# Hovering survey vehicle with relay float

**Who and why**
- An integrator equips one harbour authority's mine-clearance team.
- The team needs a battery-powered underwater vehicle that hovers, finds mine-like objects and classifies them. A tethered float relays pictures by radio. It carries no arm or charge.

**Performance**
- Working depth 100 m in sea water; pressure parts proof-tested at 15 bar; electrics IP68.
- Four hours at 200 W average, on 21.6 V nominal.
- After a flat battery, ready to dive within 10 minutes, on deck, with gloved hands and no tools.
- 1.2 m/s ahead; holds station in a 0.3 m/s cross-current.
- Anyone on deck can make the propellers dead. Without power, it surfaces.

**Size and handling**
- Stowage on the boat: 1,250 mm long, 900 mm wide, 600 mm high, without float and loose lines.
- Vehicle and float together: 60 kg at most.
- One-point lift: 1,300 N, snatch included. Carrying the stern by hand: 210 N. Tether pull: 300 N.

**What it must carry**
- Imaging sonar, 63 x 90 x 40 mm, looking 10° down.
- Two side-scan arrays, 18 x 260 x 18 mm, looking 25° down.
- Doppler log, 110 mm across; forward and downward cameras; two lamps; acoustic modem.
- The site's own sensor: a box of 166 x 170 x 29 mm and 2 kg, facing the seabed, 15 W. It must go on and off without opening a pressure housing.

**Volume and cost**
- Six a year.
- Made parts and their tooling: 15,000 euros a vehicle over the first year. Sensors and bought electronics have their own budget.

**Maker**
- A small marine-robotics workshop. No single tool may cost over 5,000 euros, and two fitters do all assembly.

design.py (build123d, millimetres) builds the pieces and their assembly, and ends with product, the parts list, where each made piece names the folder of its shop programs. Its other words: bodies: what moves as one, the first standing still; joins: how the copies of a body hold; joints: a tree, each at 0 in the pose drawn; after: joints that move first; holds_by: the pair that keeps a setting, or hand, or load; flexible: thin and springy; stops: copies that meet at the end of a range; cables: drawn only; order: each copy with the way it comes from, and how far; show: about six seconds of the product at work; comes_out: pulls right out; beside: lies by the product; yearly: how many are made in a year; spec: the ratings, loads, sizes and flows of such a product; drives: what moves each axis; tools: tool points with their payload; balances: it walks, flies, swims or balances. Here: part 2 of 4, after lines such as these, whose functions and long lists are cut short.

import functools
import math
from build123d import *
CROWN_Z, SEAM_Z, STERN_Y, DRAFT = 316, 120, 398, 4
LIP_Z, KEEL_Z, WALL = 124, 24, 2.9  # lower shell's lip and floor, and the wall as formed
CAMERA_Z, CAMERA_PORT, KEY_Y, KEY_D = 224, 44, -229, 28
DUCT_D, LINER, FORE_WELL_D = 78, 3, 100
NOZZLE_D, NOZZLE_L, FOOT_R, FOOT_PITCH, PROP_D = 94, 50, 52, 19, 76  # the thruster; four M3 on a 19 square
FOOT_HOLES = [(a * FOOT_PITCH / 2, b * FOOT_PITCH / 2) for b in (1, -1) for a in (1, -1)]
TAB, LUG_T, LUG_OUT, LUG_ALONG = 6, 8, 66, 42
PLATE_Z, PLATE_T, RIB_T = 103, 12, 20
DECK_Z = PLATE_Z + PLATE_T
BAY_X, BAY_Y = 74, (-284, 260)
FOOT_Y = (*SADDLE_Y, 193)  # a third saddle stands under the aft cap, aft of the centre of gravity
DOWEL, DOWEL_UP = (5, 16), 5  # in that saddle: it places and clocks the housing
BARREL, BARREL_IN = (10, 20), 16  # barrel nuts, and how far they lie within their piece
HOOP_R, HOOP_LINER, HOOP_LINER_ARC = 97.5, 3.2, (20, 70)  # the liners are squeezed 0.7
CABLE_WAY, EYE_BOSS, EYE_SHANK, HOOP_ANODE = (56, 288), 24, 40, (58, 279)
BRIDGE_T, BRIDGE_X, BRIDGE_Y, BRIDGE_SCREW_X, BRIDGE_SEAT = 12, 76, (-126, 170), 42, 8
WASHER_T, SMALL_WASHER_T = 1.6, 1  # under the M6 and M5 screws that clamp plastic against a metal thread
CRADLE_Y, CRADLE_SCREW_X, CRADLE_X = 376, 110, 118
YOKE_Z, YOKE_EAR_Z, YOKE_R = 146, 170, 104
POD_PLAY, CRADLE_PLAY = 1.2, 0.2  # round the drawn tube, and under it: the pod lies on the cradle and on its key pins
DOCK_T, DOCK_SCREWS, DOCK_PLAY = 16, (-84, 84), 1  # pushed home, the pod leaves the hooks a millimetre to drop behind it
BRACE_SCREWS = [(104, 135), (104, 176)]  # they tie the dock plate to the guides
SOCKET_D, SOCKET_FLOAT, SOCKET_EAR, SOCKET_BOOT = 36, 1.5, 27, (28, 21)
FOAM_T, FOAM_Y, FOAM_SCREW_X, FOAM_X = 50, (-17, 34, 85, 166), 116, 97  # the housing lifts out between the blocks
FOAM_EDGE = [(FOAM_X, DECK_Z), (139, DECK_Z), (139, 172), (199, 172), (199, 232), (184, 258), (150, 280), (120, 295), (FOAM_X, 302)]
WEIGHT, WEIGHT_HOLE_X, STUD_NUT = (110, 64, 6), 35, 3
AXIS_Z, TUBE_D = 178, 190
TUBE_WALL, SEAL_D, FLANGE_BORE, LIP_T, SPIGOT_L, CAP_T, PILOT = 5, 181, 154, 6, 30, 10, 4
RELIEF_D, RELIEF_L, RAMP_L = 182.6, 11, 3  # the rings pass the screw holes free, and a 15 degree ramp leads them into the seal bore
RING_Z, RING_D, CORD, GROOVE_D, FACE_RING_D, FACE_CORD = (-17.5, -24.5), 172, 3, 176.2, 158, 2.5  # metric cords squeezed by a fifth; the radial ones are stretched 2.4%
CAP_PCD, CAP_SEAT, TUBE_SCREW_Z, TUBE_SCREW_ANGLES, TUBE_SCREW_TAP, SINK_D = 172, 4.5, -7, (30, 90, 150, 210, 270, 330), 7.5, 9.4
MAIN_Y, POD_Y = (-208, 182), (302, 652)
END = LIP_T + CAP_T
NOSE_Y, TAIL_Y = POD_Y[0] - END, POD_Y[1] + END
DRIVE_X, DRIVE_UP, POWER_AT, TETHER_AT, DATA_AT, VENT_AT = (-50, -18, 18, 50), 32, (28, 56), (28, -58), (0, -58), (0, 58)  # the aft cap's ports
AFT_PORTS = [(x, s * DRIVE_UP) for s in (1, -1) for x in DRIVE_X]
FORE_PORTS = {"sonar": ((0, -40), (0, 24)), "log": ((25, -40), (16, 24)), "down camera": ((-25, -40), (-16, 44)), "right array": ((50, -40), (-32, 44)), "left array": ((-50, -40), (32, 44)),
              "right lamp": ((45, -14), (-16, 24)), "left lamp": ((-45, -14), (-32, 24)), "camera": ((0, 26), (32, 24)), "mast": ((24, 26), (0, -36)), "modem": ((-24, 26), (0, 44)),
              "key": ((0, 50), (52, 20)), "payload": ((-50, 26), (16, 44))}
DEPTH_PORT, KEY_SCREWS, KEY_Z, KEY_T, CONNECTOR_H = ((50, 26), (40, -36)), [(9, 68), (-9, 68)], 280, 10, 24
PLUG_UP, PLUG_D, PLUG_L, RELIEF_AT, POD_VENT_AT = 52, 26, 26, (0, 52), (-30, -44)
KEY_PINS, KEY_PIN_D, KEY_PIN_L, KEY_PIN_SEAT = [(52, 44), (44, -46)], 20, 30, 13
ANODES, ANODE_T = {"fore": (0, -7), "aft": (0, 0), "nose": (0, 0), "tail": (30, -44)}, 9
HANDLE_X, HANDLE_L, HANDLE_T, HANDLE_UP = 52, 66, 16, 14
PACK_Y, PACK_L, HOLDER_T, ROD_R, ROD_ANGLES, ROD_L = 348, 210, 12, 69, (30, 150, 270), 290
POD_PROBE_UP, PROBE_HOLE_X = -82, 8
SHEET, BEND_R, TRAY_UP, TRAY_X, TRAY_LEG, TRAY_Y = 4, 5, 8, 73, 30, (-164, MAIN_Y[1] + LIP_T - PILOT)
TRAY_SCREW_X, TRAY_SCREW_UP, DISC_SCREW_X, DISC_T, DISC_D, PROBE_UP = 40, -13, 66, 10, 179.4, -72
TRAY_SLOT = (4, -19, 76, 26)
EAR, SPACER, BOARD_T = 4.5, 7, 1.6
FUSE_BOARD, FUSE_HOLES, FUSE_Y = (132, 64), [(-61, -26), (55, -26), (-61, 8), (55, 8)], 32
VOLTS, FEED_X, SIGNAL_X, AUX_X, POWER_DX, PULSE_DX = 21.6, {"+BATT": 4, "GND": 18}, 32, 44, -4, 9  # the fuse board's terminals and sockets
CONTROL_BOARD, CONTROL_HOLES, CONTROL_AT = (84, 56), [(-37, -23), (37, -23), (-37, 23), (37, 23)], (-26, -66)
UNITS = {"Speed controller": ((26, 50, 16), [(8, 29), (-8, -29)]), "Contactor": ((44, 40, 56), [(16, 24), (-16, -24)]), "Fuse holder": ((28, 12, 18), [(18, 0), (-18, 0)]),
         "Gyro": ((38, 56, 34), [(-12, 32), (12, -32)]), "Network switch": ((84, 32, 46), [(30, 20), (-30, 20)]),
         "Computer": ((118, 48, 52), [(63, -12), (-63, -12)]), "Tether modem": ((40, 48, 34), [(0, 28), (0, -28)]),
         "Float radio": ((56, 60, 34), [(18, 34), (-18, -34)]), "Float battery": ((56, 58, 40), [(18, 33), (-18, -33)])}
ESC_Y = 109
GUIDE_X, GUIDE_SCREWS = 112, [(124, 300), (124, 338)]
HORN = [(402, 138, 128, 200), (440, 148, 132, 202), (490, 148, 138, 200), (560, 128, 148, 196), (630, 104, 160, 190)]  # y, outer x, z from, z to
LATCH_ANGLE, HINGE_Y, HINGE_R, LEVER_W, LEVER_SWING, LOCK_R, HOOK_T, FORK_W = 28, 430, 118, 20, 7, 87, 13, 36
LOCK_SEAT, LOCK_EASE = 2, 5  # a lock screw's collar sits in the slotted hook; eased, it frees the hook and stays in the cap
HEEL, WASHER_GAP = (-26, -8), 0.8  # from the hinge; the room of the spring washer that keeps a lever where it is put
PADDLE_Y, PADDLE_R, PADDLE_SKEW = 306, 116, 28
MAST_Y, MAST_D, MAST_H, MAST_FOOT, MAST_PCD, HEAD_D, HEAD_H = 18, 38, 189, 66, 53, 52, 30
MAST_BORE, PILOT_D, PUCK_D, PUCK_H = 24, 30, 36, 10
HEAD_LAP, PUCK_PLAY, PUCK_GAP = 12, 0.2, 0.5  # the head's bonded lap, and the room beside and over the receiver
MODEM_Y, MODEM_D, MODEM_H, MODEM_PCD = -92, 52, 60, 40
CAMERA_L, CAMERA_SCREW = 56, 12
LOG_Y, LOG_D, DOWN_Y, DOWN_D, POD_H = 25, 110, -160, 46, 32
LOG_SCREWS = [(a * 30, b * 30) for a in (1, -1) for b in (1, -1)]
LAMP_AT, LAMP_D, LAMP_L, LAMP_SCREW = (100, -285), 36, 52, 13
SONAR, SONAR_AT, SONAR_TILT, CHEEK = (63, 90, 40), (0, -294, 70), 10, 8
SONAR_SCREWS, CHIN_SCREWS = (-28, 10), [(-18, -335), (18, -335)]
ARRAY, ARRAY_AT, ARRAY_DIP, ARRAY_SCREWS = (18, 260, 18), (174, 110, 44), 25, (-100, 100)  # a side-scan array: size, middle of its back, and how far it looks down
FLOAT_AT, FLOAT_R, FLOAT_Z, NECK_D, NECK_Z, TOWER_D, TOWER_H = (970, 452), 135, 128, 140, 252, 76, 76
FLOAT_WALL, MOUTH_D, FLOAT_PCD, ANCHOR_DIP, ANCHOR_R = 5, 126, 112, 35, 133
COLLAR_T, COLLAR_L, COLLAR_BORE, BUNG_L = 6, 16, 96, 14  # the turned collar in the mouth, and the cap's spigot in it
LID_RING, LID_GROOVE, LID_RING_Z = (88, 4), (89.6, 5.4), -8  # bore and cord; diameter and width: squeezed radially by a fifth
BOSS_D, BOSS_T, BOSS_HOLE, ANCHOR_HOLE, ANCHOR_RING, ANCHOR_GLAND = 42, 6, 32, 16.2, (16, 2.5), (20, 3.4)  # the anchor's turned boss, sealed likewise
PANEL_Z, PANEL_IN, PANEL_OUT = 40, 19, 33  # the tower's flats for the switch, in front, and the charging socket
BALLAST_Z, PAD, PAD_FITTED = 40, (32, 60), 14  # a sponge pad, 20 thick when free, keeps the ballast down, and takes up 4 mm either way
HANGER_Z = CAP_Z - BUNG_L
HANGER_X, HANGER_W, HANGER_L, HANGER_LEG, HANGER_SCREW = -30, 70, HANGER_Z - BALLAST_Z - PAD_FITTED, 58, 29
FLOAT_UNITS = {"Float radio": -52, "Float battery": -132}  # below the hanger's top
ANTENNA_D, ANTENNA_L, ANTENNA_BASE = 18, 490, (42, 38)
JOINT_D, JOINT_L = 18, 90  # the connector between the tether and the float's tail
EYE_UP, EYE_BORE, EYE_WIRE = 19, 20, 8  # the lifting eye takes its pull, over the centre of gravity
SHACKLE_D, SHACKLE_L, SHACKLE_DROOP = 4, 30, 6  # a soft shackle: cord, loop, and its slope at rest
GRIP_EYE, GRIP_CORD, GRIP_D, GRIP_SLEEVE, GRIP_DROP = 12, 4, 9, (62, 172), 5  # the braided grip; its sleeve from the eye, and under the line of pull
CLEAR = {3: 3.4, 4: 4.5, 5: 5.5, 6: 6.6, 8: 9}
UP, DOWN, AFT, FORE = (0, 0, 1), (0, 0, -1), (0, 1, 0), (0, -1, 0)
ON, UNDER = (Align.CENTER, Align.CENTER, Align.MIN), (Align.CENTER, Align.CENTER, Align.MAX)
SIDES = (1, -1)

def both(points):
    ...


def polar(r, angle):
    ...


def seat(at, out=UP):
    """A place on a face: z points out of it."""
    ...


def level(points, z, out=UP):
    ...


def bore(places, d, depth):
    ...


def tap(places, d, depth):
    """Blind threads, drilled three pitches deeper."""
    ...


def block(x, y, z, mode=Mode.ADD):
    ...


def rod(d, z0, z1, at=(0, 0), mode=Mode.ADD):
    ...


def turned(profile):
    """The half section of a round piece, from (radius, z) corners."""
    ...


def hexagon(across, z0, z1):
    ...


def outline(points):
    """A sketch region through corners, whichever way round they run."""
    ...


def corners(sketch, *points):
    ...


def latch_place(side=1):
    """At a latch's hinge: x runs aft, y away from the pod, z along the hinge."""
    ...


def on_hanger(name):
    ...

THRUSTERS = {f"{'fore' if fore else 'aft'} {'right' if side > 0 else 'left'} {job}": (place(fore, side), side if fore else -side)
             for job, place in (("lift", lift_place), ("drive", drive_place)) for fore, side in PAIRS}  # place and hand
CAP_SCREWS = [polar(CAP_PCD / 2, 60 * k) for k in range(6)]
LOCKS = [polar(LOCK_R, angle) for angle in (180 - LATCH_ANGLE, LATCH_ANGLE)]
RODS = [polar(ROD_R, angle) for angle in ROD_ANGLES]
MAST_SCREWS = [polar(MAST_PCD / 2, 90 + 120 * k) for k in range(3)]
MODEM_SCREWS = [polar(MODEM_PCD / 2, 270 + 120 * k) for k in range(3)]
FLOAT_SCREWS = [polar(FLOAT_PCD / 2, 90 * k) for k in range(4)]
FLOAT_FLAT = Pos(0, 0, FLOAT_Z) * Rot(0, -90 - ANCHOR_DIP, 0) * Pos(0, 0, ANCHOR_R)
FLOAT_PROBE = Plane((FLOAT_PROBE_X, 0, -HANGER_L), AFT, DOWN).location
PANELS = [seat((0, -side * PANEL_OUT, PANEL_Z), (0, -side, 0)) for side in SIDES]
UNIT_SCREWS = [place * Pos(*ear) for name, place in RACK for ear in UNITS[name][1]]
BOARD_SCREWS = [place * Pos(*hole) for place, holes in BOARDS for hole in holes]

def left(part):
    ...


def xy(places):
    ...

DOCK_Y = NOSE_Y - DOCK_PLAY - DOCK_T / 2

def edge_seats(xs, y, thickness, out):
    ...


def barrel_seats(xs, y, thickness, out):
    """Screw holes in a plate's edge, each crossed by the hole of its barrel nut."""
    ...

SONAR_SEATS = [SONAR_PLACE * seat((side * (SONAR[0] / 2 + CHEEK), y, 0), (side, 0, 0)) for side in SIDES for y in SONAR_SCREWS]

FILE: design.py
def make_chin_bracket():
    cheek = [(-350, PLATE_Z), (-350, 54), (-338, 44), (-272, 54), (-272, 84), (-312, PLATE_Z)]
    with BuildPart() as bracket:
        with BuildSketch(Plane.YZ) as side:
            outline(cheek)
            fillet(corners(side, *cheek[1:-1]), 8)
        extrude(amount=SONAR[0] / 2 + CHEEK, both=True)
        block((-SONAR[0] / 2, SONAR[0] / 2), (-370, -260), (30, PLATE_Z - 6), Mode.SUBTRACT)
        bore(SONAR_SEATS, CLEAR[4], CHEEK)
        bore(level(CHIN_SCREWS, PLATE_Z), CLEAR[5], 6)
    return bracket.part


def make_foam_block():
    """It fills the dome beside the housing, and stands on a leg that leaves the thrusters' cables their way."""
    with BuildPart() as foam:
        with BuildSketch() as plan:
            outline(FOAM_EDGE)
            fillet(corners(plan, *FOAM_EDGE[2:-1]), 7)
        extrude(amount=FOAM_T)
        barrel_seats((FOAM_SCREW_X,), DECK_Z, FOAM_T, FORE)
    return foam.part


def make_trim_weight():
    with BuildPart() as weight:
        with BuildSketch():
            RectangleRounded(*WEIGHT[:2], 5)
            with Locations(*both([(WEIGHT_HOLE_X, 0)])):
                Circle(CLEAR[6] / 2, mode=Mode.SUBTRACT)
        extrude(amount=WEIGHT[2])
    return weight.part


# ---------------------------------------------------------------- pressure housings

def tube_profile(length):
    r, wall, seal, relief = TUBE_D / 2, TUBE_D / 2 - TUBE_WALL, SEAL_D / 2, RELIEF_D / 2
    mouth = [(wall, SPIGOT_L + 4), (seal, SPIGOT_L + 2), (seal, RELIEF_L + RAMP_L), (relief, RELIEF_L), (relief, 1.5), (relief + 0.5, 0), (r, 0)]
    return [*mouth, *((x, length - z) for x, z in mouth[::-1])]


def tube_seats(z, r):
    return [seat((*polar(r, angle), z), (*polar(1, angle), 0)) for angle in TUBE_SCREW_ANGLES]


def tube(length):
    with BuildPart() as piece:
        revolve(turned(tube_profile(length)), Axis.Z)
        seats = [*tube_seats(-TUBE_SCREW_Z, TUBE_D / 2), *tube_seats(length + TUBE_SCREW_Z, TUBE_D / 2)]
        bore(seats, CLEAR[4], TUBE_WALL + 1)
        with Locations(*seats):  # ISO 10642 heads lie just under the face
            Cone(2, SINK_D / 2, SINK_D / 2 - 2, align=UNDER, mode=Mode.SUBTRACT)
    return piece.part


def make_main_tube(): return tube(MAIN_Y[1] - MAIN_Y[0])
def make_pod_tube(): return tube(POD_Y[1] - POD_Y[0])


SPIGOT_R, GROOVE_W, FACE_GROOVE = SEAL_D / 2 - 0.1, 4, (FACE_RING_D / 2 - 0.2, FACE_RING_D / 2 + 3.3, 2)
FLANGE_STEP = [(RELIEF_D / 2 - 0.1, 0), (RELIEF_D / 2 - 0.1, 0.5 - RELIEF_L), (SPIGOT_R, -1 - RELIEF_L)]  # it fills the tube's relief, under the screws
FLANGE_SEATS = tube_seats(TUBE_SCREW_Z, FLANGE_STEP[0][0])
FLANGE_SPIGOT = [(SPIGOT_R, 2 - SPIGOT_L), (SPIGOT_R - 0.7, -SPIGOT_L)]
FLANGE_INSIDE = [(83, -SPIGOT_L), (83, -20), (FLANGE_BORE / 2, -14), (FLANGE_BORE / 2, LIP_T - 0.5), (FLANGE_BORE / 2 + 0.5, LIP_T)]


def make_flange():
    grooves = [p for z in RING_Z for p in ((SPIGOT_R, z + GROOVE_W / 2), (GROOVE_D / 2, z + GROOVE_W / 2), (GROOVE_D / 2, z - GROOVE_W / 2), (SPIGOT_R, z - GROOVE_W / 2))]
    with BuildPart() as flange:
        revolve(turned([(TUBE_D / 2, LIP_T), (TUBE_D / 2, 0), *FLANGE_STEP, *grooves, *FLANGE_SPIGOT, *FLANGE_INSIDE]), Axis.Z)
        with BuildSketch(Plane.XY.offset(LIP_T)):
            Circle(FACE_GROOVE[1])
            Circle(FACE_GROOVE[0], mode=Mode.SUBTRACT)
        extrude(amount=-FACE_GROOVE[2], mode=Mode.SUBTRACT)
        tap(level(CAP_SCREWS, LIP_T), 4, 12.5)
        tap(FLANGE_SEATS, 4, TUBE_SCREW_TAP)
    return flange.part


def cap_profile(kind):
    """The nose cap's larger chamfer leads the pod onto its cradle."""
    r, pilot, edge = TUBE_D / 2, FLANGE_BORE / 2 - 0.15, 3.5 if kind == "nose" else 1.5
    return [(0, CAP_T), (r - edge, CAP_T), (r, CAP_T - edge), (r, 0), (pilot, 0), (pilot, 0.5 - PILOT), (pilot - 0.5, -PILOT), (0, -PILOT)]


BLIND = 8  # drilled with a flat end, a blind hole leaves 3 mm of the cap or more
# thread sizes with their places: through ports, blind from outside, blind from inside
CAPS = {"fore": ({10: [port for port, _ in (*FORE_PORTS.values(), DEPTH_PORT)]}, {4: KEY_SCREWS}, {}),
        "aft": ({10: [*AFT_PORTS, DATA_AT, TETHER_AT, VENT_AT], 16: both([POWER_AT])}, {}, {4: both([(TRAY_SCREW_X, TRAY_SCREW_UP)])}),
        "nose": ({24: [(0, PLUG_UP)]}, {5: both(KEY_PINS)}, {6: RODS}),
        "tail": ({10: [POD_VENT_AT], 16: [RELIEF_AT], 8: LOCKS}, {5: both([(HANDLE_X, HANDLE_UP)])}, {})}


def cap(kind):
    through, outside, inside = CAPS[kind]
    with BuildPart() as piece:
        revolve(turned(cap_profile(kind)), Axis.Z)
        bore(level(CAP_SCREWS, CAP_T), CLEAR[4], CAP_T)
        bore(level(CAP_SCREWS, CAP_T), 8, CAP_SEAT)
        for d, points in through.items():
            bore(level(points, CAP_T), d, CAP_T + PILOT)
        for d, points in [*outside.items(), (5, [ANODES[kind]])]:
            tap(level(points, CAP_T), d, BLIND)
        for d, points in inside.items():
            tap(level(points, -PILOT, DOWN), d, BLIND)
        if kind == "aft":  # for the saddle's dowel
            bore([seat((0, -TUBE_D / 2, FOOT_Y[2] - MAIN_Y[1] - LIP_T), FORE)], DOWEL[0] + 0.1, DOWEL_UP + 1)
    return piece.part


def make_fore_cap(): return cap("fore")
def make_aft_cap(): return cap("aft")
def make_nose_cap(): return cap("nose")
def make_tail_cap(): return cap("tail")


def channel(length, leg):
    """The section of a sheet with both ends folded down; its top lies on y = 0, from x = 0."""
    with BuildSketch() as section:
        Rectangle(length, leg, align=(Align.MIN, Align.MAX))
        fillet(section.vertices().group_by(Axis.Y)[-1], BEND_R + SHEET)
        with BuildSketch(mode=Mode.SUBTRACT) as room:
            with Locations((SHEET, -SHEET)):
                Rectangle(length - 2 * SHEET, leg, align=(Align.MIN, Align.MAX))
            fillet(room.vertices().group_by(Axis.Y)[-1], BEND_R)
    return section.sketch


TRAY_NOTCH = (DISC_SCREW_X - 9, 13)


def make_tray():
    front, back = TRAY_Y
    with BuildPart() as tray:
        extrude(Plane.YZ * Pos(front, 0) * channel(back - front, TRAY_LEG), amount=TRAY_X, both=True)
        block((-TRAY_NOTCH[0], TRAY_NOTCH[0]), (front, front + TRAY_NOTCH[1]), (-TRAY_LEG, 0), Mode.SUBTRACT)
        with BuildSketch():
            with Locations(TRAY_SLOT[:2]):
                RectangleRounded(*TRAY_SLOT[2:], 6)
            with Locations(*xy([*UNIT_SCREWS, *BOARD_SCREWS])):
                Circle(1.5)
        extrude(amount=-SHEET, mode=Mode.SUBTRACT)
        bore([seat((x, back, TRAY_SCREW_UP - TRAY_UP), AFT) for x in (TRAY_SCREW_X, -TRAY_SCREW_X)], CLEAR[4], SHEET)
        bore([seat((x, front, TRAY_SCREW_UP - TRAY_UP), FORE) for x in (DISC_SCREW_X, -DISC_SCREW_X)], 3, SHEET)
    return tray.part


def make_rack_disc():
    with BuildPart() as disc:
        with BuildSketch():
            Circle(DISC_D / 2)
            Circle(62, mode=Mode.SUBTRACT)
            with Locations(*both([(DISC_SCREW_X, TRAY_SCREW_UP)])):
                Circle(CLEAR[3] / 2, mode=Mode.SUBTRACT)
            with Locations((PROBE_HOLE_X, PROBE_UP)):
                Circle(1.5, mode=Mode.SUBTRACT)
        extrude(amount=DISC_T)
    return disc.part


def board(size, holes):
    with BuildPart() as piece:
        with BuildSketch():
            RectangleRounded(*size, 2)
            with Locations(*holes):
                Circle(1.6, mode=Mode.SUBTRACT)
        extrude(amount=BOARD_T)
    return piece.part


def make_fuse_board(): return board(FUSE_BOARD, FUSE_HOLES)
def make_control_board(): return board(CONTROL_BOARD, CONTROL_HOLES)


def make_cell_holder():
    with BuildPart() as holder:
        with BuildSketch():
            Circle(DISC_D / 2)
            Circle(35.2, mode=Mode.SUBTRACT)
            for angle in ROD_ANGLES:  # ways for the leads, and for gas to the relief valve
                SlotArc(CenterArc((0, 0), 65, angle + 35, 50, mode=Mode.PRIVATE), 34, mode=Mode.SUBTRACT)
            with Locations((PROBE_HOLE_X, POD_PROBE_UP)):
                Circle(1.15, mode=Mode.SUBTRACT)
            with Locations(*RODS):
                Circle(CLEAR[6] / 2, mode=Mode.SUBTRACT)
        extrude(amount=HOLDER_T)
    return holder.part


KEY_PIN = [(CLEAR[5] / 2, 0), (KEY_PIN_D / 2, 0), (KEY_PIN_D / 2, KEY_PIN_L - 8), (KEY_PIN_D / 2 - 3, KEY_PIN_L), (4.5, KEY_PIN_L), (4.5, KEY_PIN_SEAT), (CLEAR[5] / 2, KEY_PIN_SEAT)]


def make_key_pin():  # the four are in the dock before the plug meets its socket, and on deck the pod stands on them with its plug clear
    with BuildPart() as pin:
        revolve(turned(KEY_PIN), Axis.Z)
    return pin.part


def make_handle():
    x = HANDLE_X
    with BuildPart() as handle:
        with BuildSketch() as plan:
            outline([(-x - 12, 0), (12 - x, 0), (12 - x, HANDLE_L - 20), (x - 12, HANDLE_L - 20), (x - 12, 0), (x + 12, 0), (x + 12, HANDLE_L), (-x - 12, HANDLE_L)])
            fillet(corners(plan, *both([(x - 12, HANDLE_L - 20)])), 12)
            fillet(corners(plan, *both([(x + 12, HANDLE_L)])), 6)
        extrude(amount=HANDLE_T)
        bore(edge_seats((x, -x), HANDLE_L, HANDLE_T, AFT), CLEAR[5], HANDLE_L)
        bore(edge_seats((x, -x), HANDLE_L, HANDLE_T, AFT), 9.5, HANDLE_L - 33)
    return handle.part


# ---------------------------------------------------------------- battery release

ROPE_EYE = (134, 452)


@functools.cache
def make_right_guide():
    swing, front = math.radians(LEVER_SWING), DOCK_Y + DOCK_T / 2
    ledge = [(x, HEEL[1] / math.cos(swing) + x * math.tan(swing)) for x in (-34, -19)]  # the open lever's heel lies flat on it
    with BuildPart() as guide:
        for y, x, low, high in HORN:
            with BuildSketch(Plane.XZ.offset(-y)):
                with Locations((x, (low + high) / 2)):
                    RectangleRounded(90, high - low, (high - low) * 0.45, align=(Align.MAX, Align.CENTER))
        loft()
        with BuildSketch(Plane.XZ.offset(-front)):  # under the shell
            outline([(BAY_X, DECK_Z), (GUIDE_X, DECK_Z), (GUIDE_X, 180), (98, 204), (BAY_X, 204)])
        extrude(amount=front - HINGE_Y - 16)
        with BuildSketch(Plane.XY.offset(DECK_Z)):
            with Locations(*GUIDE_SCREWS):
                Circle(10)
                Rectangle(16, 20, align=(Align.MAX, Align.CENTER))
        extrude(amount=LUG_T)
        block((BAY_X, CRADLE_X), (CRADLE_Y - RIB_T / 2, CRADLE_Y + RIB_T / 2), (DECK_Z, YOKE_Z))  # the yoke's seat
        block((BAY_X, CRADLE_X), (CRADLE_Y - RIB_T / 2 - 1, CRADLE_Y + RIB_T / 2 + 1), (YOKE_Z, 210), Mode.SUBTRACT)
        bore(level([(CRADLE_SCREW_X, CRADLE_Y)], YOKE_Z), CLEAR[6], YOKE_Z - DECK_Z)
        with BuildSketch(Plane(latch_place())):  # the lever's fork
            outline([(-28, -34), (18, -34), (18, -12), (8, 6), (-10, 6), (-28, -6)])
            Circle(10)
        extrude(amount=FORK_W / 2, both=True)
        with BuildSketch(Plane(latch_place())):
            outline([(-27, -34), (16, -34), (16, -12), (-27, -12)])
        extrude(amount=46)
        with BuildSketch(Plane(latch_place()).offset(-LEVER_W / 2)):
            outline([*ledge, (-16, -17), (22, -17), (22, 20), (-34, 20)])
        extrude(amount=LEVER_W + WASHER_GAP, mode=Mode.SUBTRACT)
        bore([latch_place() * Pos(0, 0, FORK_W / 2)], 5.3, FORK_W)
        bore([seat((0, TAIL_Y, AXIS_Z), AFT)], TUBE_D + 2 * POD_PLAY, TAIL_Y - front)
        bore([seat((x, front, z), FORE) for x, z in BRACE_SCREWS], 6, 12)  # for heat-set inserts
        bore(level(GUIDE_SCREWS, DECK_Z + LUG_T), CLEAR[5], LUG_T)
        bore(level([ROPE_EYE], 220), 10, 100)
    return guide.part


def make_left_guide(): return left(make_right_guide())


@functools.cache
def make_right_lever():
    """A rocker about its origin: pressing the paddle lifts the hook from behind the pod's tail cap."""
    tail, pod, tip = TAIL_Y - HINGE_Y, TUBE_D / 2 - HINGE_R, LOCK_R - 9 - HINGE_R
    with BuildPart() as lever:
        with BuildSketch() as plan:
            outline([HEEL, (6, HEEL[1]), (44, pod + 2), (tail - 16, pod + 2), (tail - 12, pod), (tail, pod), (tail, tip), (tail + 5, tip), (tail + HOOK_T, tip + 2),
                     (tail + HOOK_T, pod + 14), (48, pod + 14), (6, 9), (-32, 18), (-32, 4)])
            fillet(corners(plan, (tail + HOOK_T, pod + 14), (48, pod + 14), (6, 9)), 8)
        extrude(amount=LEVER_W / 2, both=True)
        with BuildSketch(Plane.YZ.offset(-32)):
            with Locations((11, 0)):
                Rectangle(14, LEVER_W)
        with BuildSketch(Plane.YZ.offset(PADDLE_Y - HINGE_Y)):
            with Locations((PADDLE_R - HINGE_R, -PADDLE_SKEW)):
                Rectangle(8, LEVER_W)
        loft()
        bore([Pos(0, 0, LEVER_W / 2)], 5.3, LEVER_W)
        lock = seat((tail + HOOK_T, LOCK_R - HINGE_R, 0), (1, 0, 0))
        bore([lock], 10.6, LOCK_SEAT)
        bore([lock], 5.8, HOOK_T)
        block((tail, tail + HOOK_T), (tip, LOCK_R - HINGE_R), (-2.9, 2.9), Mode.SUBTRACT)
    return lever.part


def make_left_lever(): return mirror(make_right_lever(), Plane.XY)


# ---------------------------------------------------------------- mast and float

MAST_FOOT_T, MAST_PILOT_L, MAST_FLOOR = 10, 6, 12
MAST_PROFILE = [(5, -MAST_PILOT_L), (PILOT_D / 2 - 0.5, -MAST_PILOT_L), (PILOT_D / 2, 0.5 - MAST_PILOT_L), (PILOT_D / 2, 0), (MAST_FOOT / 2, 0), (MAST_FOOT / 2, MAST_FOOT_T - 1), (MAST_FOOT / 2 - 1, MAST_FOOT_T),
                (MAST_D / 2 + 2, MAST_FOOT_T), (MAST_D / 2, MAST_FOOT_T + 2), (MAST_D / 2, MAST_H - 0.3), (MAST_D / 2 - 0.3, MAST_H), (MAST_BORE / 2, MAST_H), (MAST_BORE / 2, MAST_FLOOR), (5, MAST_FLOOR)]
HEAD_ROOF = HEAD_H - HEAD_LAP - PUCK_H - PUCK_GAP
HEAD_PROFILE = [(0, HEAD_H), (HEAD_D / 2 - 2, HEAD_H), (HEAD_D / 2, HEAD_H - 2), (HEAD_D / 2, 10), (MAST_D / 2 + 2, 0), (MAST_D / 2 + 0.55, 0), (MAST_D / 2 + 0.05, 0.5), (MAST_D / 2 + 0.05, HEAD_LAP),
                (PUCK_D / 2 + PUCK_PLAY, HEAD_LAP), (PUCK_D / 2 + PUCK_PLAY, HEAD_H - HEAD_ROOF), (0, HEAD_H - HEAD_ROOF)]


def make_mast():
    with BuildPart() as mast:
        revolve(turned(MAST_PROFILE), Axis.Z)
        bore(level(MAST_SCREWS, MAST_FOOT_T), CLEAR[4], MAST_FOOT_T)
    return mast.part


def make_mast_head():  # its ledge stops on the mast's end, and its roof bears the water clear of the receiver
    with BuildPart() as head:
        revolve(turned(HEAD_PROFILE), Axis.Z)
    return head.part


@functools.cache
def float_solid(depth=0):
    """The float within its outer face, or within the face that lies depth under it."""
    with BuildPart() as solid:
        with BuildSketch(Plane.XZ) as section:
            with Locations((0, FLOAT_Z)):
                Circle(FLOAT_R - depth)
                Rectangle(NECK_D - 2 * depth, 200, align=(Align.CENTER, Align.MIN))
            with Locations((0, depth)):
                Rectangle(200, NECK_Z - 2 * depth, align=Align.MIN, mode=Mode.INTERSECT)
            fillet(corners(section, (NECK_D / 2, NECK_Z + 20)), 6 - depth)
        revolve(axis=Axis.Z)
        bore([FLOAT_FLAT * Pos(0, 0, 20 - depth)], 80, 20)
    return solid.part


# the holes for the collar and for the anchor's boss
FLOAT_HOLES = [(Pos(0, 0, NECK_Z), MOUTH_D), (FLOAT_FLAT, BOSS_HOLE)]


def make_float_body():
    with BuildPart() as body:
        add(float_solid())
        add(float_solid(FLOAT_WALL), mode=Mode.SUBTRACT)
        for place, d in FLOAT_HOLES:
            bore([place], d, FLOAT_WALL + 1)
    return body.part


def make_float_ballast():
    with BuildPart() as ballast:
        add(float_solid(FLOAT_WALL + 0.2))
        rod(2 * FLOAT_R, 0, BALLAST_Z, mode=Mode.INTERSECT)
    return ballast.part


COLLAR_OUTSIDE = [(MOUTH_D / 2 - 1, -COLLAR_L), (MOUTH_D / 2, 1 - COLLAR_L), (MOUTH_D / 2, -COLLAR_T), (NECK_D / 2, -COLLAR_T), (NECK_D / 2, 0)]
COLLAR_INSIDE = [(COLLAR_BORE / 2 + 1.2, 0), (COLLAR_BORE / 2, -4), (COLLAR_BORE / 2, -COLLAR_L)]


def make_float_collar():  # welded into the mouth: a turned seal bore, and blind holes for heat-set inserts outside it
    with BuildPart() as collar:
        revolve(turned([*COLLAR_OUTSIDE, *COLLAR_INSIDE]), Axis.Z)
        bore(level(FLOAT_SCREWS, 0), 6, 12)
    return collar.part


BOSS_OUTSIDE = [(BOSS_HOLE / 2 - 0.5, -BOSS_T), (BOSS_HOLE / 2, 0.5 - BOSS_T), (BOSS_HOLE / 2, 0), (BOSS_D / 2, 0), (BOSS_D / 2, BOSS_T)]
BOSS_INSIDE = [(ANCHOR_GLAND[0] / 2 + 0.4, BOSS_T), (ANCHOR_GLAND[0] / 2, BOSS_T - 0.7), (ANCHOR_GLAND[0] / 2, BOSS_T - ANCHOR_GLAND[1]), (ANCHOR_HOLE / 2, BOSS_T - ANCHOR_GLAND[1]), (ANCHOR_HOLE / 2, -BOSS_T)]


def make_anchor_boss():  # welded into the wall: its ring seals on the anchor's plain shank however tight the nuts are, and these bear on its turned end
    with BuildPart() as boss:
        revolve(turned([*BOSS_OUTSIDE, *BOSS_INSIDE]), Axis.Z)
    return boss.part


def make_ballast_pad():  # drawn squeezed
    with BuildPart() as pad:
        Box(*PAD, PAD_FITTED + 0.4, align=UNDER)
    return pad.part


BUNG_R, LID_GROOVE_Z = COLLAR_BORE / 2 - 0.15, (LID_RING_Z - LID_GROOVE[1] / 2, LID_RING_Z + LID_GROOVE[1] / 2)
BUNG = [(BUNG_R - 0.7, -BUNG_L), (BUNG_R, 1 - BUNG_L), (BUNG_R, 0), (NECK_D / 2, 0)]  # the cap's spigot and seat
FLOAT_FLANGE, TOWER_ROOF, GROMMET_D = 6, 6, 18


def make_float_cap():
    r = TOWER_D / 2
    with BuildPart() as piece:
        revolve(turned([(22, -BUNG_L), *BUNG, (NECK_D / 2, FLOAT_FLANGE - 2), (NECK_D / 2 - 2, FLOAT_FLANGE), (r + 10, FLOAT_FLANGE), (r, 26), (r - 4, TOWER_H - 4), (r - 8, TOWER_H),
                        (8.2, TOWER_H), (8.2, TOWER_H - TOWER_ROOF), (22, TOWER_H - TOWER_ROOF)]), Axis.Z)
        with BuildSketch(Plane.XY.offset(LID_GROOVE_Z[0])):
            Circle(COLLAR_BORE / 2)
            Circle(LID_GROOVE[0] / 2, mode=Mode.SUBTRACT)
        extrude(amount=LID_GROOVE[1], mode=Mode.SUBTRACT)
        for angle in range(45, 360, 90):  # ribs with rope eyes, and fenders round the antenna's base
            with BuildSketch(Plane(Rot(0, 0, angle) * Plane.XZ.location)):
                outline([(28, FLOAT_FLANGE), (68, FLOAT_FLANGE), (60, 46), (58, 62), (28, 62)])
                with Locations((51, 30)):
                    Circle(6, mode=Mode.SUBTRACT)
            extrude(amount=6, both=True)
            with BuildPart() as fender:
                rod(30, 52, 82, polar(54, angle))
                fillet(fender.edges().filter_by(GeomType.CIRCLE), 7)
        for side in SIDES:
            block((-12, 12), (side * PANEL_IN, side * 24), (0, TOWER_H - TOWER_ROOF))
        bore([place * Pos(0, 0, 10) for place in PANELS], 24, 10)
        bore(PANELS, 10.4, PANEL_OUT - PANEL_IN)
        bore(level(FLOAT_SCREWS, FLOAT_FLANGE), 6, FLOAT_FLANGE)
        bore(level([(0, s * HANGER_SCREW) for s in SIDES], -BUNG_L, DOWN), 3.2, 14)
    return piece.part


def make_hanger():
    with BuildPart() as hanger:
        extrude(Plane((HANGER_X, 0, 0), DOWN, AFT) * channel(HANGER_L, HANGER_LEG), amount=HANGER_W / 2, both=True)
        bore(level([(0, s * HANGER_SCREW) for s in SIDES], 0), CLEAR[4], SHEET)
        bore([Pos(0, 0, 0)], GROMMET_D, SHEET)
        bore([on_hanger(name) * Pos(*ear) for name in FLOAT_UNITS for ear in UNITS[name][1]], 3, SHEET)
        bore([FLOAT_PROBE * Pos(PROBE_HOLE_X, 0)], 3, SHEET)
    return hanger.part

# ---------------------------------------------------------------- bought units

def make_thruster_body():
    """Nozzle, foot, four arms, base with its bearing tube, and nose cone."""
    r, half = NOZZLE_D / 2, NOZZLE_L / 2
    with BuildPart() as body:
        with BuildSketch(Plane.XZ):
            with BuildLine():
                Polyline((DUCT_D / 2, 14), (DUCT_D / 2, -half), (DUCT_D / 2 + 3, -half), (r, -8), (r, 16))
                ThreePointArc((r, 16), (r - 1, 21), (r - 3.5, half))
                Line((r - 3.5, half), (r - 5, half))
                ThreePointArc((r - 5, half), (DUCT_D / 2 + 0.8, 19.7), (DUCT_D / 2, 14))
            make_face()
            with BuildLine():
                Polyline((0, 17), (6.5, 17), (6.5, 9), (3.5, 9), (3.5, -12), (5, -12), (5, 8), (19, 8), (19, 24))
                ThreePointArc((19, 24), (13.5, 38), (0, 46))
                Line((0, 46), (0, 17))
            make_face()
        revolve(axis=Axis.Z)
        with BuildSketch(Plane.XY.offset(10)):
            with PolarLocations(29.5, 4):
                Rectangle(25, 3.5)
        extrude(amount=10)
        with BuildSketch(Plane.YZ.offset(FOOT_R)):
            RectangleRounded(29, 29, 4)
        extrude(amount=DUCT_D / 2 + 1 - FOOT_R)
        bore([seat((FOOT_R, y, z), (1, 0, 0)) for y, z in FOOT_HOLES], 3, 8)
    return body.part


def make_thruster_stator():
    with BuildPart() as stator:
        with BuildSketch(Plane.XY.offset(-10)):
            Circle(7.5)
            with PolarLocations(9.8, 9):
                Rectangle(6, 4.6)
            Circle(5, mode=Mode.SUBTRACT)
        extrude(amount=15)
    return stator.part


def make_thruster_bearing():
    with BuildPart() as sleeve:
        revolve(turned([(2.55, 0), (3.5, 0), (3.5, 6), (2.55, 6)]), Axis.Z)
    return sleeve.part


def make_thruster_rotor():
    """Shaft, collar, bell and twelve magnets."""
    with BuildPart() as rotor:
        revolve(turned([(0, 15), (5.5, 15), (5.5, 9.1), (2.5, 9.1), (2.5, -12.1), (5, -12.1), (5, -14), (15.5, -14), (15.5, 6), (17, 6), (17, -17), (0, -17)]), Axis.Z)
        with BuildSketch(Plane.XY.offset(-11)):
            with PolarLocations(14.7, 12):
                Rectangle(2.2, 5.5)
        extrude(amount=16)
    return rotor.part


def propeller(hand):
    with BuildPart() as piece:
        with BuildSketch(Plane.XZ):
            with BuildLine():
                Polyline((0, -17), (17, -17), (17, 7), (19, 7), (19, -19))
                ThreePointArc((19, -19), (12.5, -33), (0, -42))
                Line((0, -42), (0, -17))
            make_face()
        revolve(axis=Axis.Z)
        for angle in (0, 120, 240):
            for r, chord, pitch in ((13, 20, 48), (26, 30, 33), (38, 27, 24)):
                with BuildSketch(Plane(Rot(0, 0, angle) * Plane.YZ.offset(r).location)):
                    with Locations((0, -5)):
                        SlotOverall(chord, 2, rotation=hand * pitch)
            loft()
        rod(PROP_D, -50, 20, mode=Mode.INTERSECT)
        rod(34, -17, 20, mode=Mode.SUBTRACT)
    return piece.part


def make_right_propeller(): return propeller(1)
def make_left_propeller(): return propeller(-1)


def unit(name):
    """A cased unit that stands on z = 0, with two screw ears."""
    size, ears = UNITS[name]
    with BuildPart() as case:
        with BuildSketch():
            RectangleRounded(*size[:2], 2)
        extrude(amount=size[2])
        with BuildSketch():
            with Locations(*ears):
                RectangleRounded(9, 9, 1)
                Circle(CLEAR[3] / 2, mode=Mode.SUBTRACT)
        extrude(amount=EAR)
    return case.part


def make_speed_controller(): return unit("Speed controller")
def make_contactor(): return unit("Contactor")
def make_fuse_holder(): return unit("Fuse holder")
def make_gyro(): return unit("Gyro")
def make_network_switch(): return unit("Network switch")
def make_computer(): return unit("Computer")
def make_tether_modem(): return unit("Tether modem")
def make_float_radio(): return unit("Float radio")
def make_float_battery(): return unit("Float battery")


def round_unit(profile, holes=(), d=3, depth=7):
    """A round unit whose mounting face lies on z = 0, with tapped holes in that face."""
    with BuildPart() as piece:
        revolve(turned(profile), Axis.Z)
        if holes:
            bore(level(holes, 0, DOWN), d, depth)
    return piece.part


def lens_unit(d, length, holes):
    return round_unit([(0, 0), (d / 2, 0), (d / 2, length - 1), (d / 2 - 1, length), (d / 2 - 4, length), (d / 2 - 5, length - 2), (0, length - 2)], holes)


CAMERA_HOLES, LAMP_HOLES = both([(CAMERA_SCREW, 0)]), [(0, LAMP_SCREW), (0, -LAMP_SCREW)]


def make_bow_camera(): return lens_unit(42, CAMERA_L, CAMERA_HOLES)
def make_down_camera(): return lens_unit(DOWN_D, POD_H, CAMERA_HOLES)
def make_lamp(): return lens_unit(LAMP_D, LAMP_L, LAMP_HOLES)


def make_acoustic_modem():
    r = MODEM_D / 2
    return round_unit([(0, -BRIDGE_T), (PILOT_D / 2 - 1, -BRIDGE_T), (PILOT_D / 2, 1 - BRIDGE_T), (PILOT_D / 2, 0), (r + 1, 0), (r + 1, 14), (r - 1, 17), (r - 1, MODEM_H - 5), (r - 2.5, MODEM_H - 1.5), (r - 6, MODEM_H), (0, MODEM_H)], MODEM_SCREWS, 4, 10)


def make_velocity_log():
    with BuildPart() as log:
        add(round_unit([(0, 0), (LOG_D / 2, 0), (LOG_D / 2, POD_H - 6), (LOG_D / 2 - 8, POD_H), (0, POD_H)], LOG_SCREWS, 4, 8))
        bore(level([polar(26, 45 + 90 * k) for k in range(4)], POD_H), 32, 1.5)
    return log.part


def make_sonar():
    with BuildPart() as sonar:
        with BuildSketch(Plane.XZ):
            RectangleRounded(SONAR[0], SONAR[2], 6)
        extrude(amount=SONAR[1] / 2, both=True)
        bore([seat((side * SONAR[0] / 2, y, 0), (side, 0, 0)) for side in SIDES for y in SONAR_SCREWS], 4, 10)
    return sonar.part


def make_side_scan_array():
    with BuildPart() as array:
        Box(*ARRAY)
        chamfer(array.edges().filter_by(Axis.Z), 4)
        bore([seat((ARRAY[0] / 2, y, 0), (1, 0, 0)) for y in ARRAY_SCREWS], CLEAR[5], ARRAY[0])
    return array.part


KEY_SEAT = 8


def make_key_switch(): return round_unit([(0, -12), (2.5, -12), (2.5, 0), (KEY_D / 2 - 2, 0), (KEY_D / 2 - 2, KEY_SEAT + 3), (9, KEY_SEAT + 3), (9, KEY_SEAT), (0, KEY_SEAT)])
def make_magnet_key(): return round_unit([(0, 0), (8.8, 0), (8.8, 3), (3, 4), (3, 10), (6, 12), (6, 14), (0, 14)])
def make_mast_antenna(): return round_unit([(0, -150), (8, -150), (8, -10), (MAST_BORE / 2 - 0.2, -10), (MAST_BORE / 2 - 0.2, 0), (PUCK_D / 2, 0), (PUCK_D / 2, PUCK_H), (0, PUCK_H)])
def make_antenna_base(): return round_unit([(0, -18), (8, -18), (8, 0), (ANTENNA_BASE[0] / 2, 0), (ANTENNA_BASE[0] / 2, ANTENNA_BASE[1] - 8), (ANTENNA_D / 2 + 3, ANTENNA_BASE[1]), (0, ANTENNA_BASE[1])])
def make_antenna(): return round_unit([(0, 0), (ANTENNA_D / 2, 0), (ANTENNA_D / 2, ANTENNA_L - 3), (ANTENNA_D / 2 - 3, ANTENNA_L), (0, ANTENNA_L)])
def make_anode(): return round_unit([(2.75, 0), (11, 0), (11, ANODE_T - 2), (9, ANODE_T), (2.75, ANODE_T)])


def make_tether_connector():
    half = [(0, 0), (4.5, 0), (7, 22), (JOINT_D / 2, 24)]
    return round_unit([*half, *((r, JOINT_L - z) for r, z in half[::-1])])


def make_grommet():
    r = GROMMET_D / 2
    return round_unit([(r - 3, 2), (r + 2.5, 2), (r + 2.5, 0), (r, 0), (r, -SHEET), (r + 1, -SHEET), (r - 0.5, -SHEET - 2), (r - 3, -SHEET - 2)])


def make_spacer(): return round_unit([(1.6, 0), (3, 0), (3, SPACER), (1.6, SPACER)])
def make_lock_insert(): return round_unit([(2.5, 0), (4, 0), (4, -8), (2.5, -8)])
def make_socket_bush(): return round_unit([(2.1, 0), (5, 0), (5, 6), (7, 6), (7, 8), (2.1, 8)])
def make_lock_screw(): return round_unit([(0, -20), (2, -20), (2.5, -19.5), (2.5, 0), (5, 0), (5, 7.5), (10, 7.5), (10, 11), (9.5, 11.5), (0, 11.5)])


def make_flange_nut():
    with BuildPart() as nut:
        revolve(turned([(0, 0), (5.9, 0), (5.9, 1), (3.6, 2), (3.6, 7.1), (0, 7.1)]), Axis.Z)
        hexagon(8, 1, 5.5)
        rod(5, 0, 7.1, mode=Mode.SUBTRACT)
    return nut.part


def make_barrel_nut():
    d, length = BARREL
    with BuildPart() as nut:
        Cylinder(d / 2, length)
        chamfer(nut.edges().filter_by(GeomType.CIRCLE), 0.5)
        bore([seat((0, d / 2, 0), AFT)], 6, d)
        block((-0.6, 0.6), (-d, d), (length / 2 - 1.5, length), Mode.SUBTRACT)
    return nut.part


def make_hoop_liner():
    """An edge channel that grips the hoop. Its two ribs are drawn free; squeezed, they press with about 330 N."""
    half = [(HOOP_R - HOOP_LINER / 2, 5), (HOOP_R - HOOP_LINER, 5), (HOOP_R - HOOP_LINER, 7), (HOOP_R - HOOP_LINER / 2, 7), (HOOP_R - HOOP_LINER / 2, RIB_T / 2 + 2),
            (HOOP_R + 4, RIB_T / 2 + 2), (HOOP_R + 4, RIB_T / 2 - 0.2), (HOOP_R, RIB_T / 2)]
    with BuildPart() as liner:
        revolve(turned([*half, *((r, -z) for r, z in half[::-1])]), Axis.Z, HOOP_LINER_ARC[1] - HOOP_LINER_ARC[0])
    return liner.part


def make_spring_washer():
    """Squeezed from 1.4 mm to its gap, it presses with 32 N and holds over three times a lever's weight; the hinge nut sets it."""
    r, thickness, bite = 8, 0.3, 0.1
    with BuildPart() as washer:
        with BuildSketch(Plane.XZ):
            with BuildLine():
                for z in (-bite, thickness - bite):
                    ThreePointArc((-r - 0.5, z), (0, z + WASHER_GAP + 2 * bite - thickness), (r + 0.5, z))
                for x in (-r - 0.5, r + 0.5):
                    Line((x, -bite), (x, thickness - bite))
            make_face()
        extrude(amount=r + 1, both=True)
        rod(2 * r, -1, 2, mode=Mode.INTERSECT)
        rod(5.3, -1, 2, mode=Mode.SUBTRACT)
    return washer.part


def fitting(thread, hexes, height, cable=0, length=CAP_T + PILOT + 2):
    """A bulkhead fitting with a face ring under its hexagon: the thread points to -z."""
    with BuildPart() as piece:
        rod(thread, -length, 0)
        hexagon(hexes, 0, 6)
        rod(hexes - 3, 6, height)
        if cable:
            rod(cable, -length, height, mode=Mode.SUBTRACT)
    return piece.part


PANEL_THREAD, ANCHOR_THREAD, POWER_BOOT = PANEL_OUT - PANEL_IN + 7, RIB_T + 14, (16, 22)
POWER_NOSE, RETURN_NOSE = 16, 18  # coupling threads of plus and minus: the plus plug won't go on the minus pole


# A small bulkhead connector and its cable's plug are drawn as one
def make_sensor_connector(): return fitting(10, 16, CONNECTOR_H)
def make_drive_connector(): return fitting(10, 16, CONNECTOR_H, 6)
def make_mast_penetrator(): return fitting(10, 16, 18, 4)
def make_vent_plug(): return fitting(10, 16, 12)
def make_depth_sensor(): return fitting(10, 16, 10)
def make_float_switch(): return fitting(10, 16, 10, length=PANEL_THREAD)
def make_charging_socket(): return fitting(10, 16, 16, length=PANEL_THREAD)


def pole_connector(nose):
    """The bulkhead half of one pole of the supply."""
    with BuildPart() as connector:
        add(fitting(16, 22, 6.5))
        rod(nose, 6, 16)
    return connector.part


def pole_plug(nose):
    """A right-angle plug whose sleeve screws onto the bulkhead connector."""
    r = nose / 2
    with BuildPart() as plug:
        revolve(turned([(r, 7), (r + 2.5, 7), (r + 2.5, 17), (9, 17), (9, 30), (0, 30), (0, 16), (r, 16)]), Axis.Z)
        with BuildSketch(Plane.XZ.offset(-POWER_BOOT[0])):
            with Locations((0, POWER_BOOT[1])):
                Circle(6)
        extrude(amount=POWER_BOOT[0])
    return plug.part


def make_power_connector(): return pole_connector(POWER_NOSE)
def make_return_connector(): return pole_connector(RETURN_NOSE)
def make_power_plug(): return pole_plug(POWER_NOSE)
def make_return_plug(): return pole_plug(RETURN_NOSE)


def make_relief_valve():
    """Its poppet lifts from a 9 mm bore, and the gas leaves sideways, away from the hand."""
    with BuildPart() as valve:
        add(fitting(16, 22, 24))
        rod(9, -CAP_T - PILOT - 2, 8, mode=Mode.SUBTRACT)
        bore([seat((*polar(9.5, angle), 16), (*polar(1, angle), 0)) for angle in range(0, 360, 90)], 5, 4)
    return valve.part


def make_battery_plug():
    with BuildPart() as plug:
        add(fitting(24, 30, 7))
        revolve(turned([(0, 7), (PLUG_D / 2, 7), (PLUG_D / 2, PLUG_L - 3), (PLUG_D / 2 - 2, PLUG_L), (0, PLUG_L)]), Axis.Z)
    return plug.part


def make_dock_socket():
    """Its mouth reaches into the dock plate; the two power cores leave by the side boots."""
    with BuildPart() as socket:
        with BuildSketch():
            SlotCenterToCenter(2 * SOCKET_EAR, 16, rotation=90)
            with Locations(*((0, s * SOCKET_EAR) for s in SIDES)):
                Circle(5, mode=Mode.SUBTRACT)
        extrude(amount=6)
        rod(SOCKET_D, -8, 34)
        with Locations(Pos(0, 0, SOCKET_BOOT[1]) * Rot(0, 90, 0)):
            Cylinder(7, 2 * SOCKET_BOOT[0])
        rod(PLUG_D + 0.1, -8, PLUG_L - DOCK_T + 1, mode=Mode.SUBTRACT)
    return socket.part


def make_cell_pack():
    """Three banks of 28 cells between end plates; the bosses hold the management board, its shunt and the fuse."""
    cells = [(19 * (i + j / 2), 19 * j * math.sqrt(3) / 2) for i in range(-3, 4) for j in range(-3, 4)]
    cells = sorted((c for c in cells if 1 < math.hypot(*c) < 52), key=lambda c: round(math.hypot(*c)))[:28]
    with BuildPart() as pack:
        with BuildSketch():
            with Locations(*cells):
                Circle(9.2)
        extrude(amount=PACK_L)
        for k in range(4):
            rod(124, k * (PACK_L - 4) / 3, k * (PACK_L - 4) / 3 + 4)
        rod(70, -HOLDER_T - 6, 0)
        rod(70, PACK_L, PACK_L + HOLDER_T)
        chamfer(pack.edges().group_by(Axis.Z)[0] + pack.edges().group_by(Axis.Z)[-1], 1)
    return pack.part


def make_leak_probe():
    with BuildPart() as probe:
        Box(26, 12, 5, align=ON)
        bore([Pos(PROBE_HOLE_X, 0, 5)], CLEAR[3], 5)
    return probe.part


def make_lifting_eye():
    with BuildPart() as eye:
        rod(8, -EYE_SHANK, 0)
        revolve(turned([(0, 0), (10, 0), (10, 3), (6, 8), (0, 8)]), Axis.Z)
        with Locations(Pos(0, 0, EYE_UP) * Rot(0, 90, 0) * Rot(0, 0, 180)):
            Torus((EYE_BORE + EYE_WIRE) / 2, EYE_WIRE / 2)
    return eye.part


def make_soft_shackle():
    """A loop of cord that closes over its button knot, and opens by hand."""
    with BuildPart() as shackle:
        with Locations((0, SHACKLE_L / 2, 0)):
            Torus(SHACKLE_L / 2, SHACKLE_D / 2)
        with Locations(seat((SHACKLE_L / 2, SHACKLE_L / 2, 0), AFT)):
            Cylinder(SHACKLE_D + 1, 2 * SHACKLE_D)
        fillet(shackle.edges().filter_by(GeomType.CIRCLE).filter_by(lambda edge: math.isclose(edge.radius, SHACKLE_D + 1)), 2)
    return shackle.part


def make_tether_grip():
    """Its eye hangs in the shackle, and its braided sleeve tightens on the tether as it is pulled."""
    centre, ring = SHACKLE_L + (GRIP_EYE - SHACKLE_D) / 2, (GRIP_EYE + GRIP_CORD) / 2
    with BuildPart() as grip:
        with Locations(Pos(0, centre, 0) * Rot(0, 90, 0)):
            Torus(ring, GRIP_CORD / 2)
        with Locations(seat((0, centre + ring, 0), AFT)):
            Cylinder(GRIP_CORD / 2 - 0.2, GRIP_SLEEVE[0] - centre, align=ON)
        with Locations(seat((0, GRIP_SLEEVE[0], -GRIP_DROP), AFT)):
            Cylinder(GRIP_D / 2, GRIP_SLEEVE[1] - GRIP_SLEEVE[0], align=ON)
            Cylinder(3, GRIP_SLEEVE[1] - GRIP_SLEEVE[0], align=ON, mode=Mode.SUBTRACT)
    return grip.part


def make_tether_anchor():
    """The tether's aramid braid is potted in it. Under the hexagon its shank is plain, for the ring."""
    with BuildPart() as anchor:
        add(fitting(16, 24, 7, length=ANCHOR_THREAD))
        revolve(turned([(0, 7), (8, 7), (8, 24), (5, 32), (0, 32)]), Axis.Z)
        rod(6, -ANCHOR_THREAD, 32, mode=Mode.SUBTRACT)
    return anchor.part


@functools.cache
def standard(name):
    """A standard part, to its sizes."""
    kind, size = name.split()
    d, length = ([float(v) for v in size.lstrip("M").split("x")] + [0])[:2]
    tip = [(0, -length), (d * 0.39, -length), (d / 2, 0.11 * d - length)]
    with BuildPart() as piece:
        if kind == "ORING":  # a radial ring is drawn as stretched onto its groove
            Torus(({RING_D: GROOVE_D, LID_RING[0]: LID_GROOVE[0]}.get(d, d) + length) / 2, length / 2)
        elif kind == "ROD":
            revolve(turned([*tip, (d / 2, 0), (0, 0)]), Axis.Z)
        elif kind == "ISO4017":
            revolve(turned([*tip, (d / 2, 0), (0, 0)]), Axis.Z)
            hexagon(10, 0, 4)
        elif kind == "ISO2338":
            rod(d, 0, length)
            chamfer(piece.edges().filter_by(GeomType.CIRCLE), 0.5)
        elif kind == "INSERT":
            revolve(turned([(d / 2, 0), (d / 2 + 0.5, 0), (d / 2 + 0.5, -length), (d / 2, -length)]), Axis.Z)
        elif kind == "ISO7089":
            hole, outside, thickness = {5: (5.3, 10, SMALL_WASHER_T), 6: (6.4, 12, WASHER_T), 8: (8.4, 16, 1.6), 16: (17, 30, 3)}[d]
            revolve(turned([(hole / 2, 0), (outside / 2, 0), (outside / 2, thickness), (hole / 2, thickness)]), Axis.Z)
        elif kind == "TAPPING":
            r, high = {2.9: (2.75, 2.4), 4.2: (4, 3.5)}[d]
            revolve(turned([(0, -length), (0.1 * d, -length), (d / 2, 0.8 * d - length), (d / 2, 0), (r, 0), (r, 0.57 * high), (0.65 * r, high), (0, high)]), Axis.Z)
        elif kind == "ISO4035":
            flats, high = {6: (10, STUD_NUT), 10: (16, 5), 16: (24, 8)}[d]
            hexagon(flats, 0, high)
            rod(d, 0, high, mode=Mode.SUBTRACT)
        elif kind == "ISO10511":
            flats, high, crown = {4: (7, 3.2, 5), 5: (8, 4.7, 6.2), 6: (10, 5.2, 7), 8: (13, 6.8, 9.2)}[d]
            hexagon(flats, 0, high)
            rod(flats * 0.9, high, crown)
            rod(d, 0, crown, mode=Mode.SUBTRACT)
        else:
            r = {3: 2.75, 4: 3.5, 5: 4.25, 6: 5}[d]
            head = {"ISO4762": [(d / 2, 0), (r, 0), (r, 0.9 * d), (r - 0.1 * d, d)], "ISO7380": [(d / 2, 0), (3.8, 0), (3.8, 0.33), (3.2, 1.2), (1.7, 2.2)],
                    "ISO10642": [(d / 2, -2.48), (4.48, 0)]}[kind]
            revolve(turned([*tip, *head, (0, head[-1][1])]), Axis.Z)
            with BuildSketch(Plane.XY.offset(head[-1][1])):
                RegularPolygon({3: 2.5, 4: 3 if kind == "ISO4762" else 2.5, 5: 4, 6: 5}[d] / 2, 6, major_radius=False)
            extrude(amount=-0.4 * d, mode=Mode.SUBTRACT)
    return piece.part


# ---------------------------------------------------------------- cables

BLACK, RED, GREY, ROPE = "black rubber", "red rubber", "grey plastic", "#2c5a48 plastic"


def route(d, finish, *points, body="frame"):
    """A cable along straight runs, whose corners are rounded to 3.3 diameters."""
    p = [Vector(*q) for q in points]
    through = [(p[0], p[1] - p[0])]
    for a, b, c in zip(p, p[1:], p[2:]):
        into, out = (b - a).normalized(), (c - b).normalized()
        half = math.radians(into.get_angle(out)) / 2
        reach = max(3.3 * d * math.tan(half), 2)
        through += [(b - into * reach, into), *([(b + (out - into).normalized() * 3.3 * d * (1 / math.cos(half) - 1), into + out)] if half > 0.3 else []), (b + out * reach, out)]
    through.append((p[-1], p[-1] - p[-2]))
    return {"d": d, "finish": finish, "through": [[body, list(at), list(way.normalized())] for at, way in through]}


def slack(d, finish, points, before=None, body="frame"):
    """A cable or rope that lies loose through its points, after a routed start if it has one."""
    p = [Vector(*q) for q in points]
    ways = [(c - b).normalized() + (b - a).normalized() for a, b, c in zip(p, p[1:], p[2:])]
    ways = [Vector(way.X, way.Y, way.Z * (at.Z > d)) for at, way in zip(p, [p[1] - p[0], *ways, p[-1] - p[-2]])]  # level where it lies on the floor
    through = [[body, list(at), list(way.normalized())] for at, way in zip(p, ways)]
    return {"d": d, "finish": finish, "through": (before["through"] if before else []) + through}


def spot(place, *offset):
    return tuple((place * Pos(*offset)).position)


def thruster_cable(k, name):
    """From a thruster's foot over the frame plate, through its connector in the aft cap, to its speed controller."""
    place, side = THRUSTERS[name][0], 1 - 2 * (k % 2)
    upper, inner = k >= 4, k % 4 >= 2
    x, z, lane = DRIVE_X[2 if inner else 3], AXIS_Z + DRIVE_UP * (1 if upper else -1), 251 if inner else 243
    lead = AXIS_Z + (18 if upper else -5)
    way = [[(144, -40, 149), (144, lane, z)], [(158, 200, 140), (158, lane, z)], [(200, -72, 176), (144, -58, 162), (144, 198, 162), (144, lane, z)], [(168, lane, z)]][k // 2]
    way += [(x, lane, z), (x, 170, z), (x, 146, lead), (x, ESC_Y + 25, lead)]
    return route(6, BLACK, spot(place, FOOT_R, 0, 0), spot(place, FOOT_R + (40, 52, 30, 26)[k // 2], 0, 0), *((side * q[0], *q[1:]) for q in way))


def sensor_cable(port, *points):
    """From an outside unit to its plug on the fore cap."""
    x, up = FORE_PORTS[port][0]
    return route(4, BLACK, *points, (x, points[-1][1] if port in ("sonar", "key") else -262, AXIS_Z + up), (x, MAIN_Y[0] - END - CONNECTOR_H, AXIS_Z + up))


def service_coil(port, socket, face=-150):
    """A multi-core lead from the fore cap to the rack. It is coiled round the housing's axis, so that the cap can be drawn off 150 mm to work the plugs."""
    (r0, start), (r1, stop) = ((math.hypot(x, up), math.degrees(math.atan2(up, x))) for x, up in (port, socket))
    sweep = (start - stop - 350) % 360 + 350
    steps = round(sweep / 45)
    ring = [(polar(r0 + (r1 - r0) * k / steps, start - sweep * k / steps), -197 + 36 * k / steps) for k in range(steps + 1)]
    return route(3, GREY, *((x, y, AXIS_Z + up) for (x, up), y in [(port, MAIN_Y[0]), *ring, (socket, face)]))


def power_cores(side, finish):
    """One pole: from the pack to the pod's plug, from the dock socket in a slack loop to its plug on the aft cap, and on to the contactor."""
    x, z, dock, plug = side * POWER_AT[0], AXIS_Z + POWER_AT[1], DOCK_Y - DOCK_T / 2 - SOCKET_BOOT[1], MAIN_Y[1] + END + POWER_BOOT[1]
    return [route(9, finish, *((side * 4.6, y, AXIS_Z + up) for y, up in ((PACK_END, 10), (PACK_END + 34, 10), (PACK_END + 34, 70), (342, 70), (312, PLUG_UP - 2), (POD_Y[0], PLUG_UP - 2))), body="pod"),
            route(9, finish, (side * SOCKET_BOOT[0], dock, AXIS_Z + PLUG_UP), (side * 90, dock, AXIS_Z + PLUG_UP), (side * 90, plug, 284), (x, plug, 284), (x, plug, z + POWER_BOOT[0])),
            route(9, finish, (x, MAIN_Y[1], z), (x, 30, z), (side * 12, -10, z), (side * 12, -45, z))]


def under_rack(finish, x0, y0, z0, x1):
    """A lead that hangs from a socket under the tray, and turns up into the computer's underside."""
    return route(3, finish, (x0, y0, z0), (x0, y0, 108), (x1, -116, 108), (x1, -116, 130))


def on_float(azimuth, elevation):
    r, z = polar(FLOAT_R + 7, elevation)
    return spot(Pos(*FLOAT_AT, FLOAT_Z), *polar(r, azimuth), z)


MAST_Z, OVER, BELOW, FLOAT = CROWN_Z - WALL, AXIS_Z + 21, AXIS_Z - 8, Pos(*FLOAT_AT, 0)
PACK_END, RADIO_TOP, BATTERY_TOP = PACK_Y + PACK_L + HOLDER_T, *(HANGER_Z + z + UNITS[name][0][1] / 2 for name, z in FLOAT_UNITS.items())
RADIO_X, PROBE_Z = HANGER_X + SHEET + UNITS["Float radio"][0][2], HANGER_Z - HANGER_L - 2.5
COIL = [(360 + 70 * math.sin(0.11 * k) + (330 + 70 * math.cos(0.17 * k)) * math.cos(a), 1040 + 90 * math.cos(0.13 * k) + (350 + 60 * math.sin(0.2 * k)) * math.sin(a), 3.2 + k * (80 - k) / 70)
        for k in range(81) for a in [math.radians(150 - 40 * k)]]
LANYARD = [(71, 706, 202), (68, 698, 181), (52, 694, 177), (35, 694, 183), (35, 696, 201), (54, 702, 208), (78, 718, 207), (94, 742, 208), (86, 782, 216), (40, 776, 212)]  # hitched round the handle
TETHER_JOINT = Pos(676, 165, JOINT_D / 2) * Rot(0, 0, 66) * Rot(0, 90, 0)
# Supply rails
#   21.6 V, 102 A at most: cell pack, its management board and 125 A fuse, 125 A plug and dock socket, 150 A contactor, two fuse boards of 53 A each
#   21.6 V, 5 A (60 W): the upper fuse board's fifth fuse; network switch, and by its fused ports sonar, log, arrays, lamps, cameras, acoustic modem, tether modem and 15 W of payload
#   12 V, 3 A (20 W): converter on the control board, from the lower fuse board's fifth fuse; computer, and by its ports gyro, depth sensor and the mast's receiver and radio
#   5 V, 0.1 A: regulator on the control board; microcontroller, leak probe and the RS-232 transceiver for the computer's serial cable
#   The float runs on its own 7.4 V battery, by a switch on its tower; a capped socket there charges it, and its radio reports its leak probe.
# Cores: main 16 mm2, fuse boards 10 mm2 on ring lugs, speed controllers 1.5 mm2; each 3 mm supply cable holds 2 x 0.75 mm2.
# Each thruster: three-core cable to its speed controller, which limits it to 12 A and has a 15 A fuse and a pulse line from the control board by way of its fuse board.
# Pod: four signal contacts in its plug. The pack is dead until a dock or charger bridges two of them; by the others it reports current, temperature and its leak probe to the control board.
# Stop: the magnet key closes the reed switch in the brow, which feeds the contactor's coil by a 1 A fuse; without it nothing beyond the contactor is live.
CABLES = [
    *(thruster_cable(k, name) for k, name in enumerate(THRUSTERS)),
    *(route(d, finish, (x + s * dx, ESC_Y - 25, z), (x + s * dx, FUSE_Y + 29, z)) for s, z in ((1, OVER), (-1, BELOW)) for x in DRIVE_X
      for d, finish, dx in ((3.2, RED, POWER_DX + 2.5), (3.2, BLACK, POWER_DX - 2.5), (2, "white plastic", PULSE_DX))),
    *power_cores(1, RED), *power_cores(-1, BLACK),
    *(route(6.5, finish, (x, -45, 206), (x, -31, 206), (x, -10, z), (x, 8, z)) for s, z in ((1, OVER + 3), (-1, BELOW - 4)) for finish, net in ((RED, "+BATT"), (BLACK, "GND")) for x in [s * FEED_X[net]]),
    # the pod's leak probe, and its reports by the dock to the control board
    route(2, GREY, *((PROBE_HOLE_X, y, AXIS_Z + up) for y, up in ((PACK_END + 5, POD_PROBE_UP), (PACK_END + 24, POD_PROBE_UP), (PACK_END + 24, -20), (PACK_END, -20))), body="pod"),
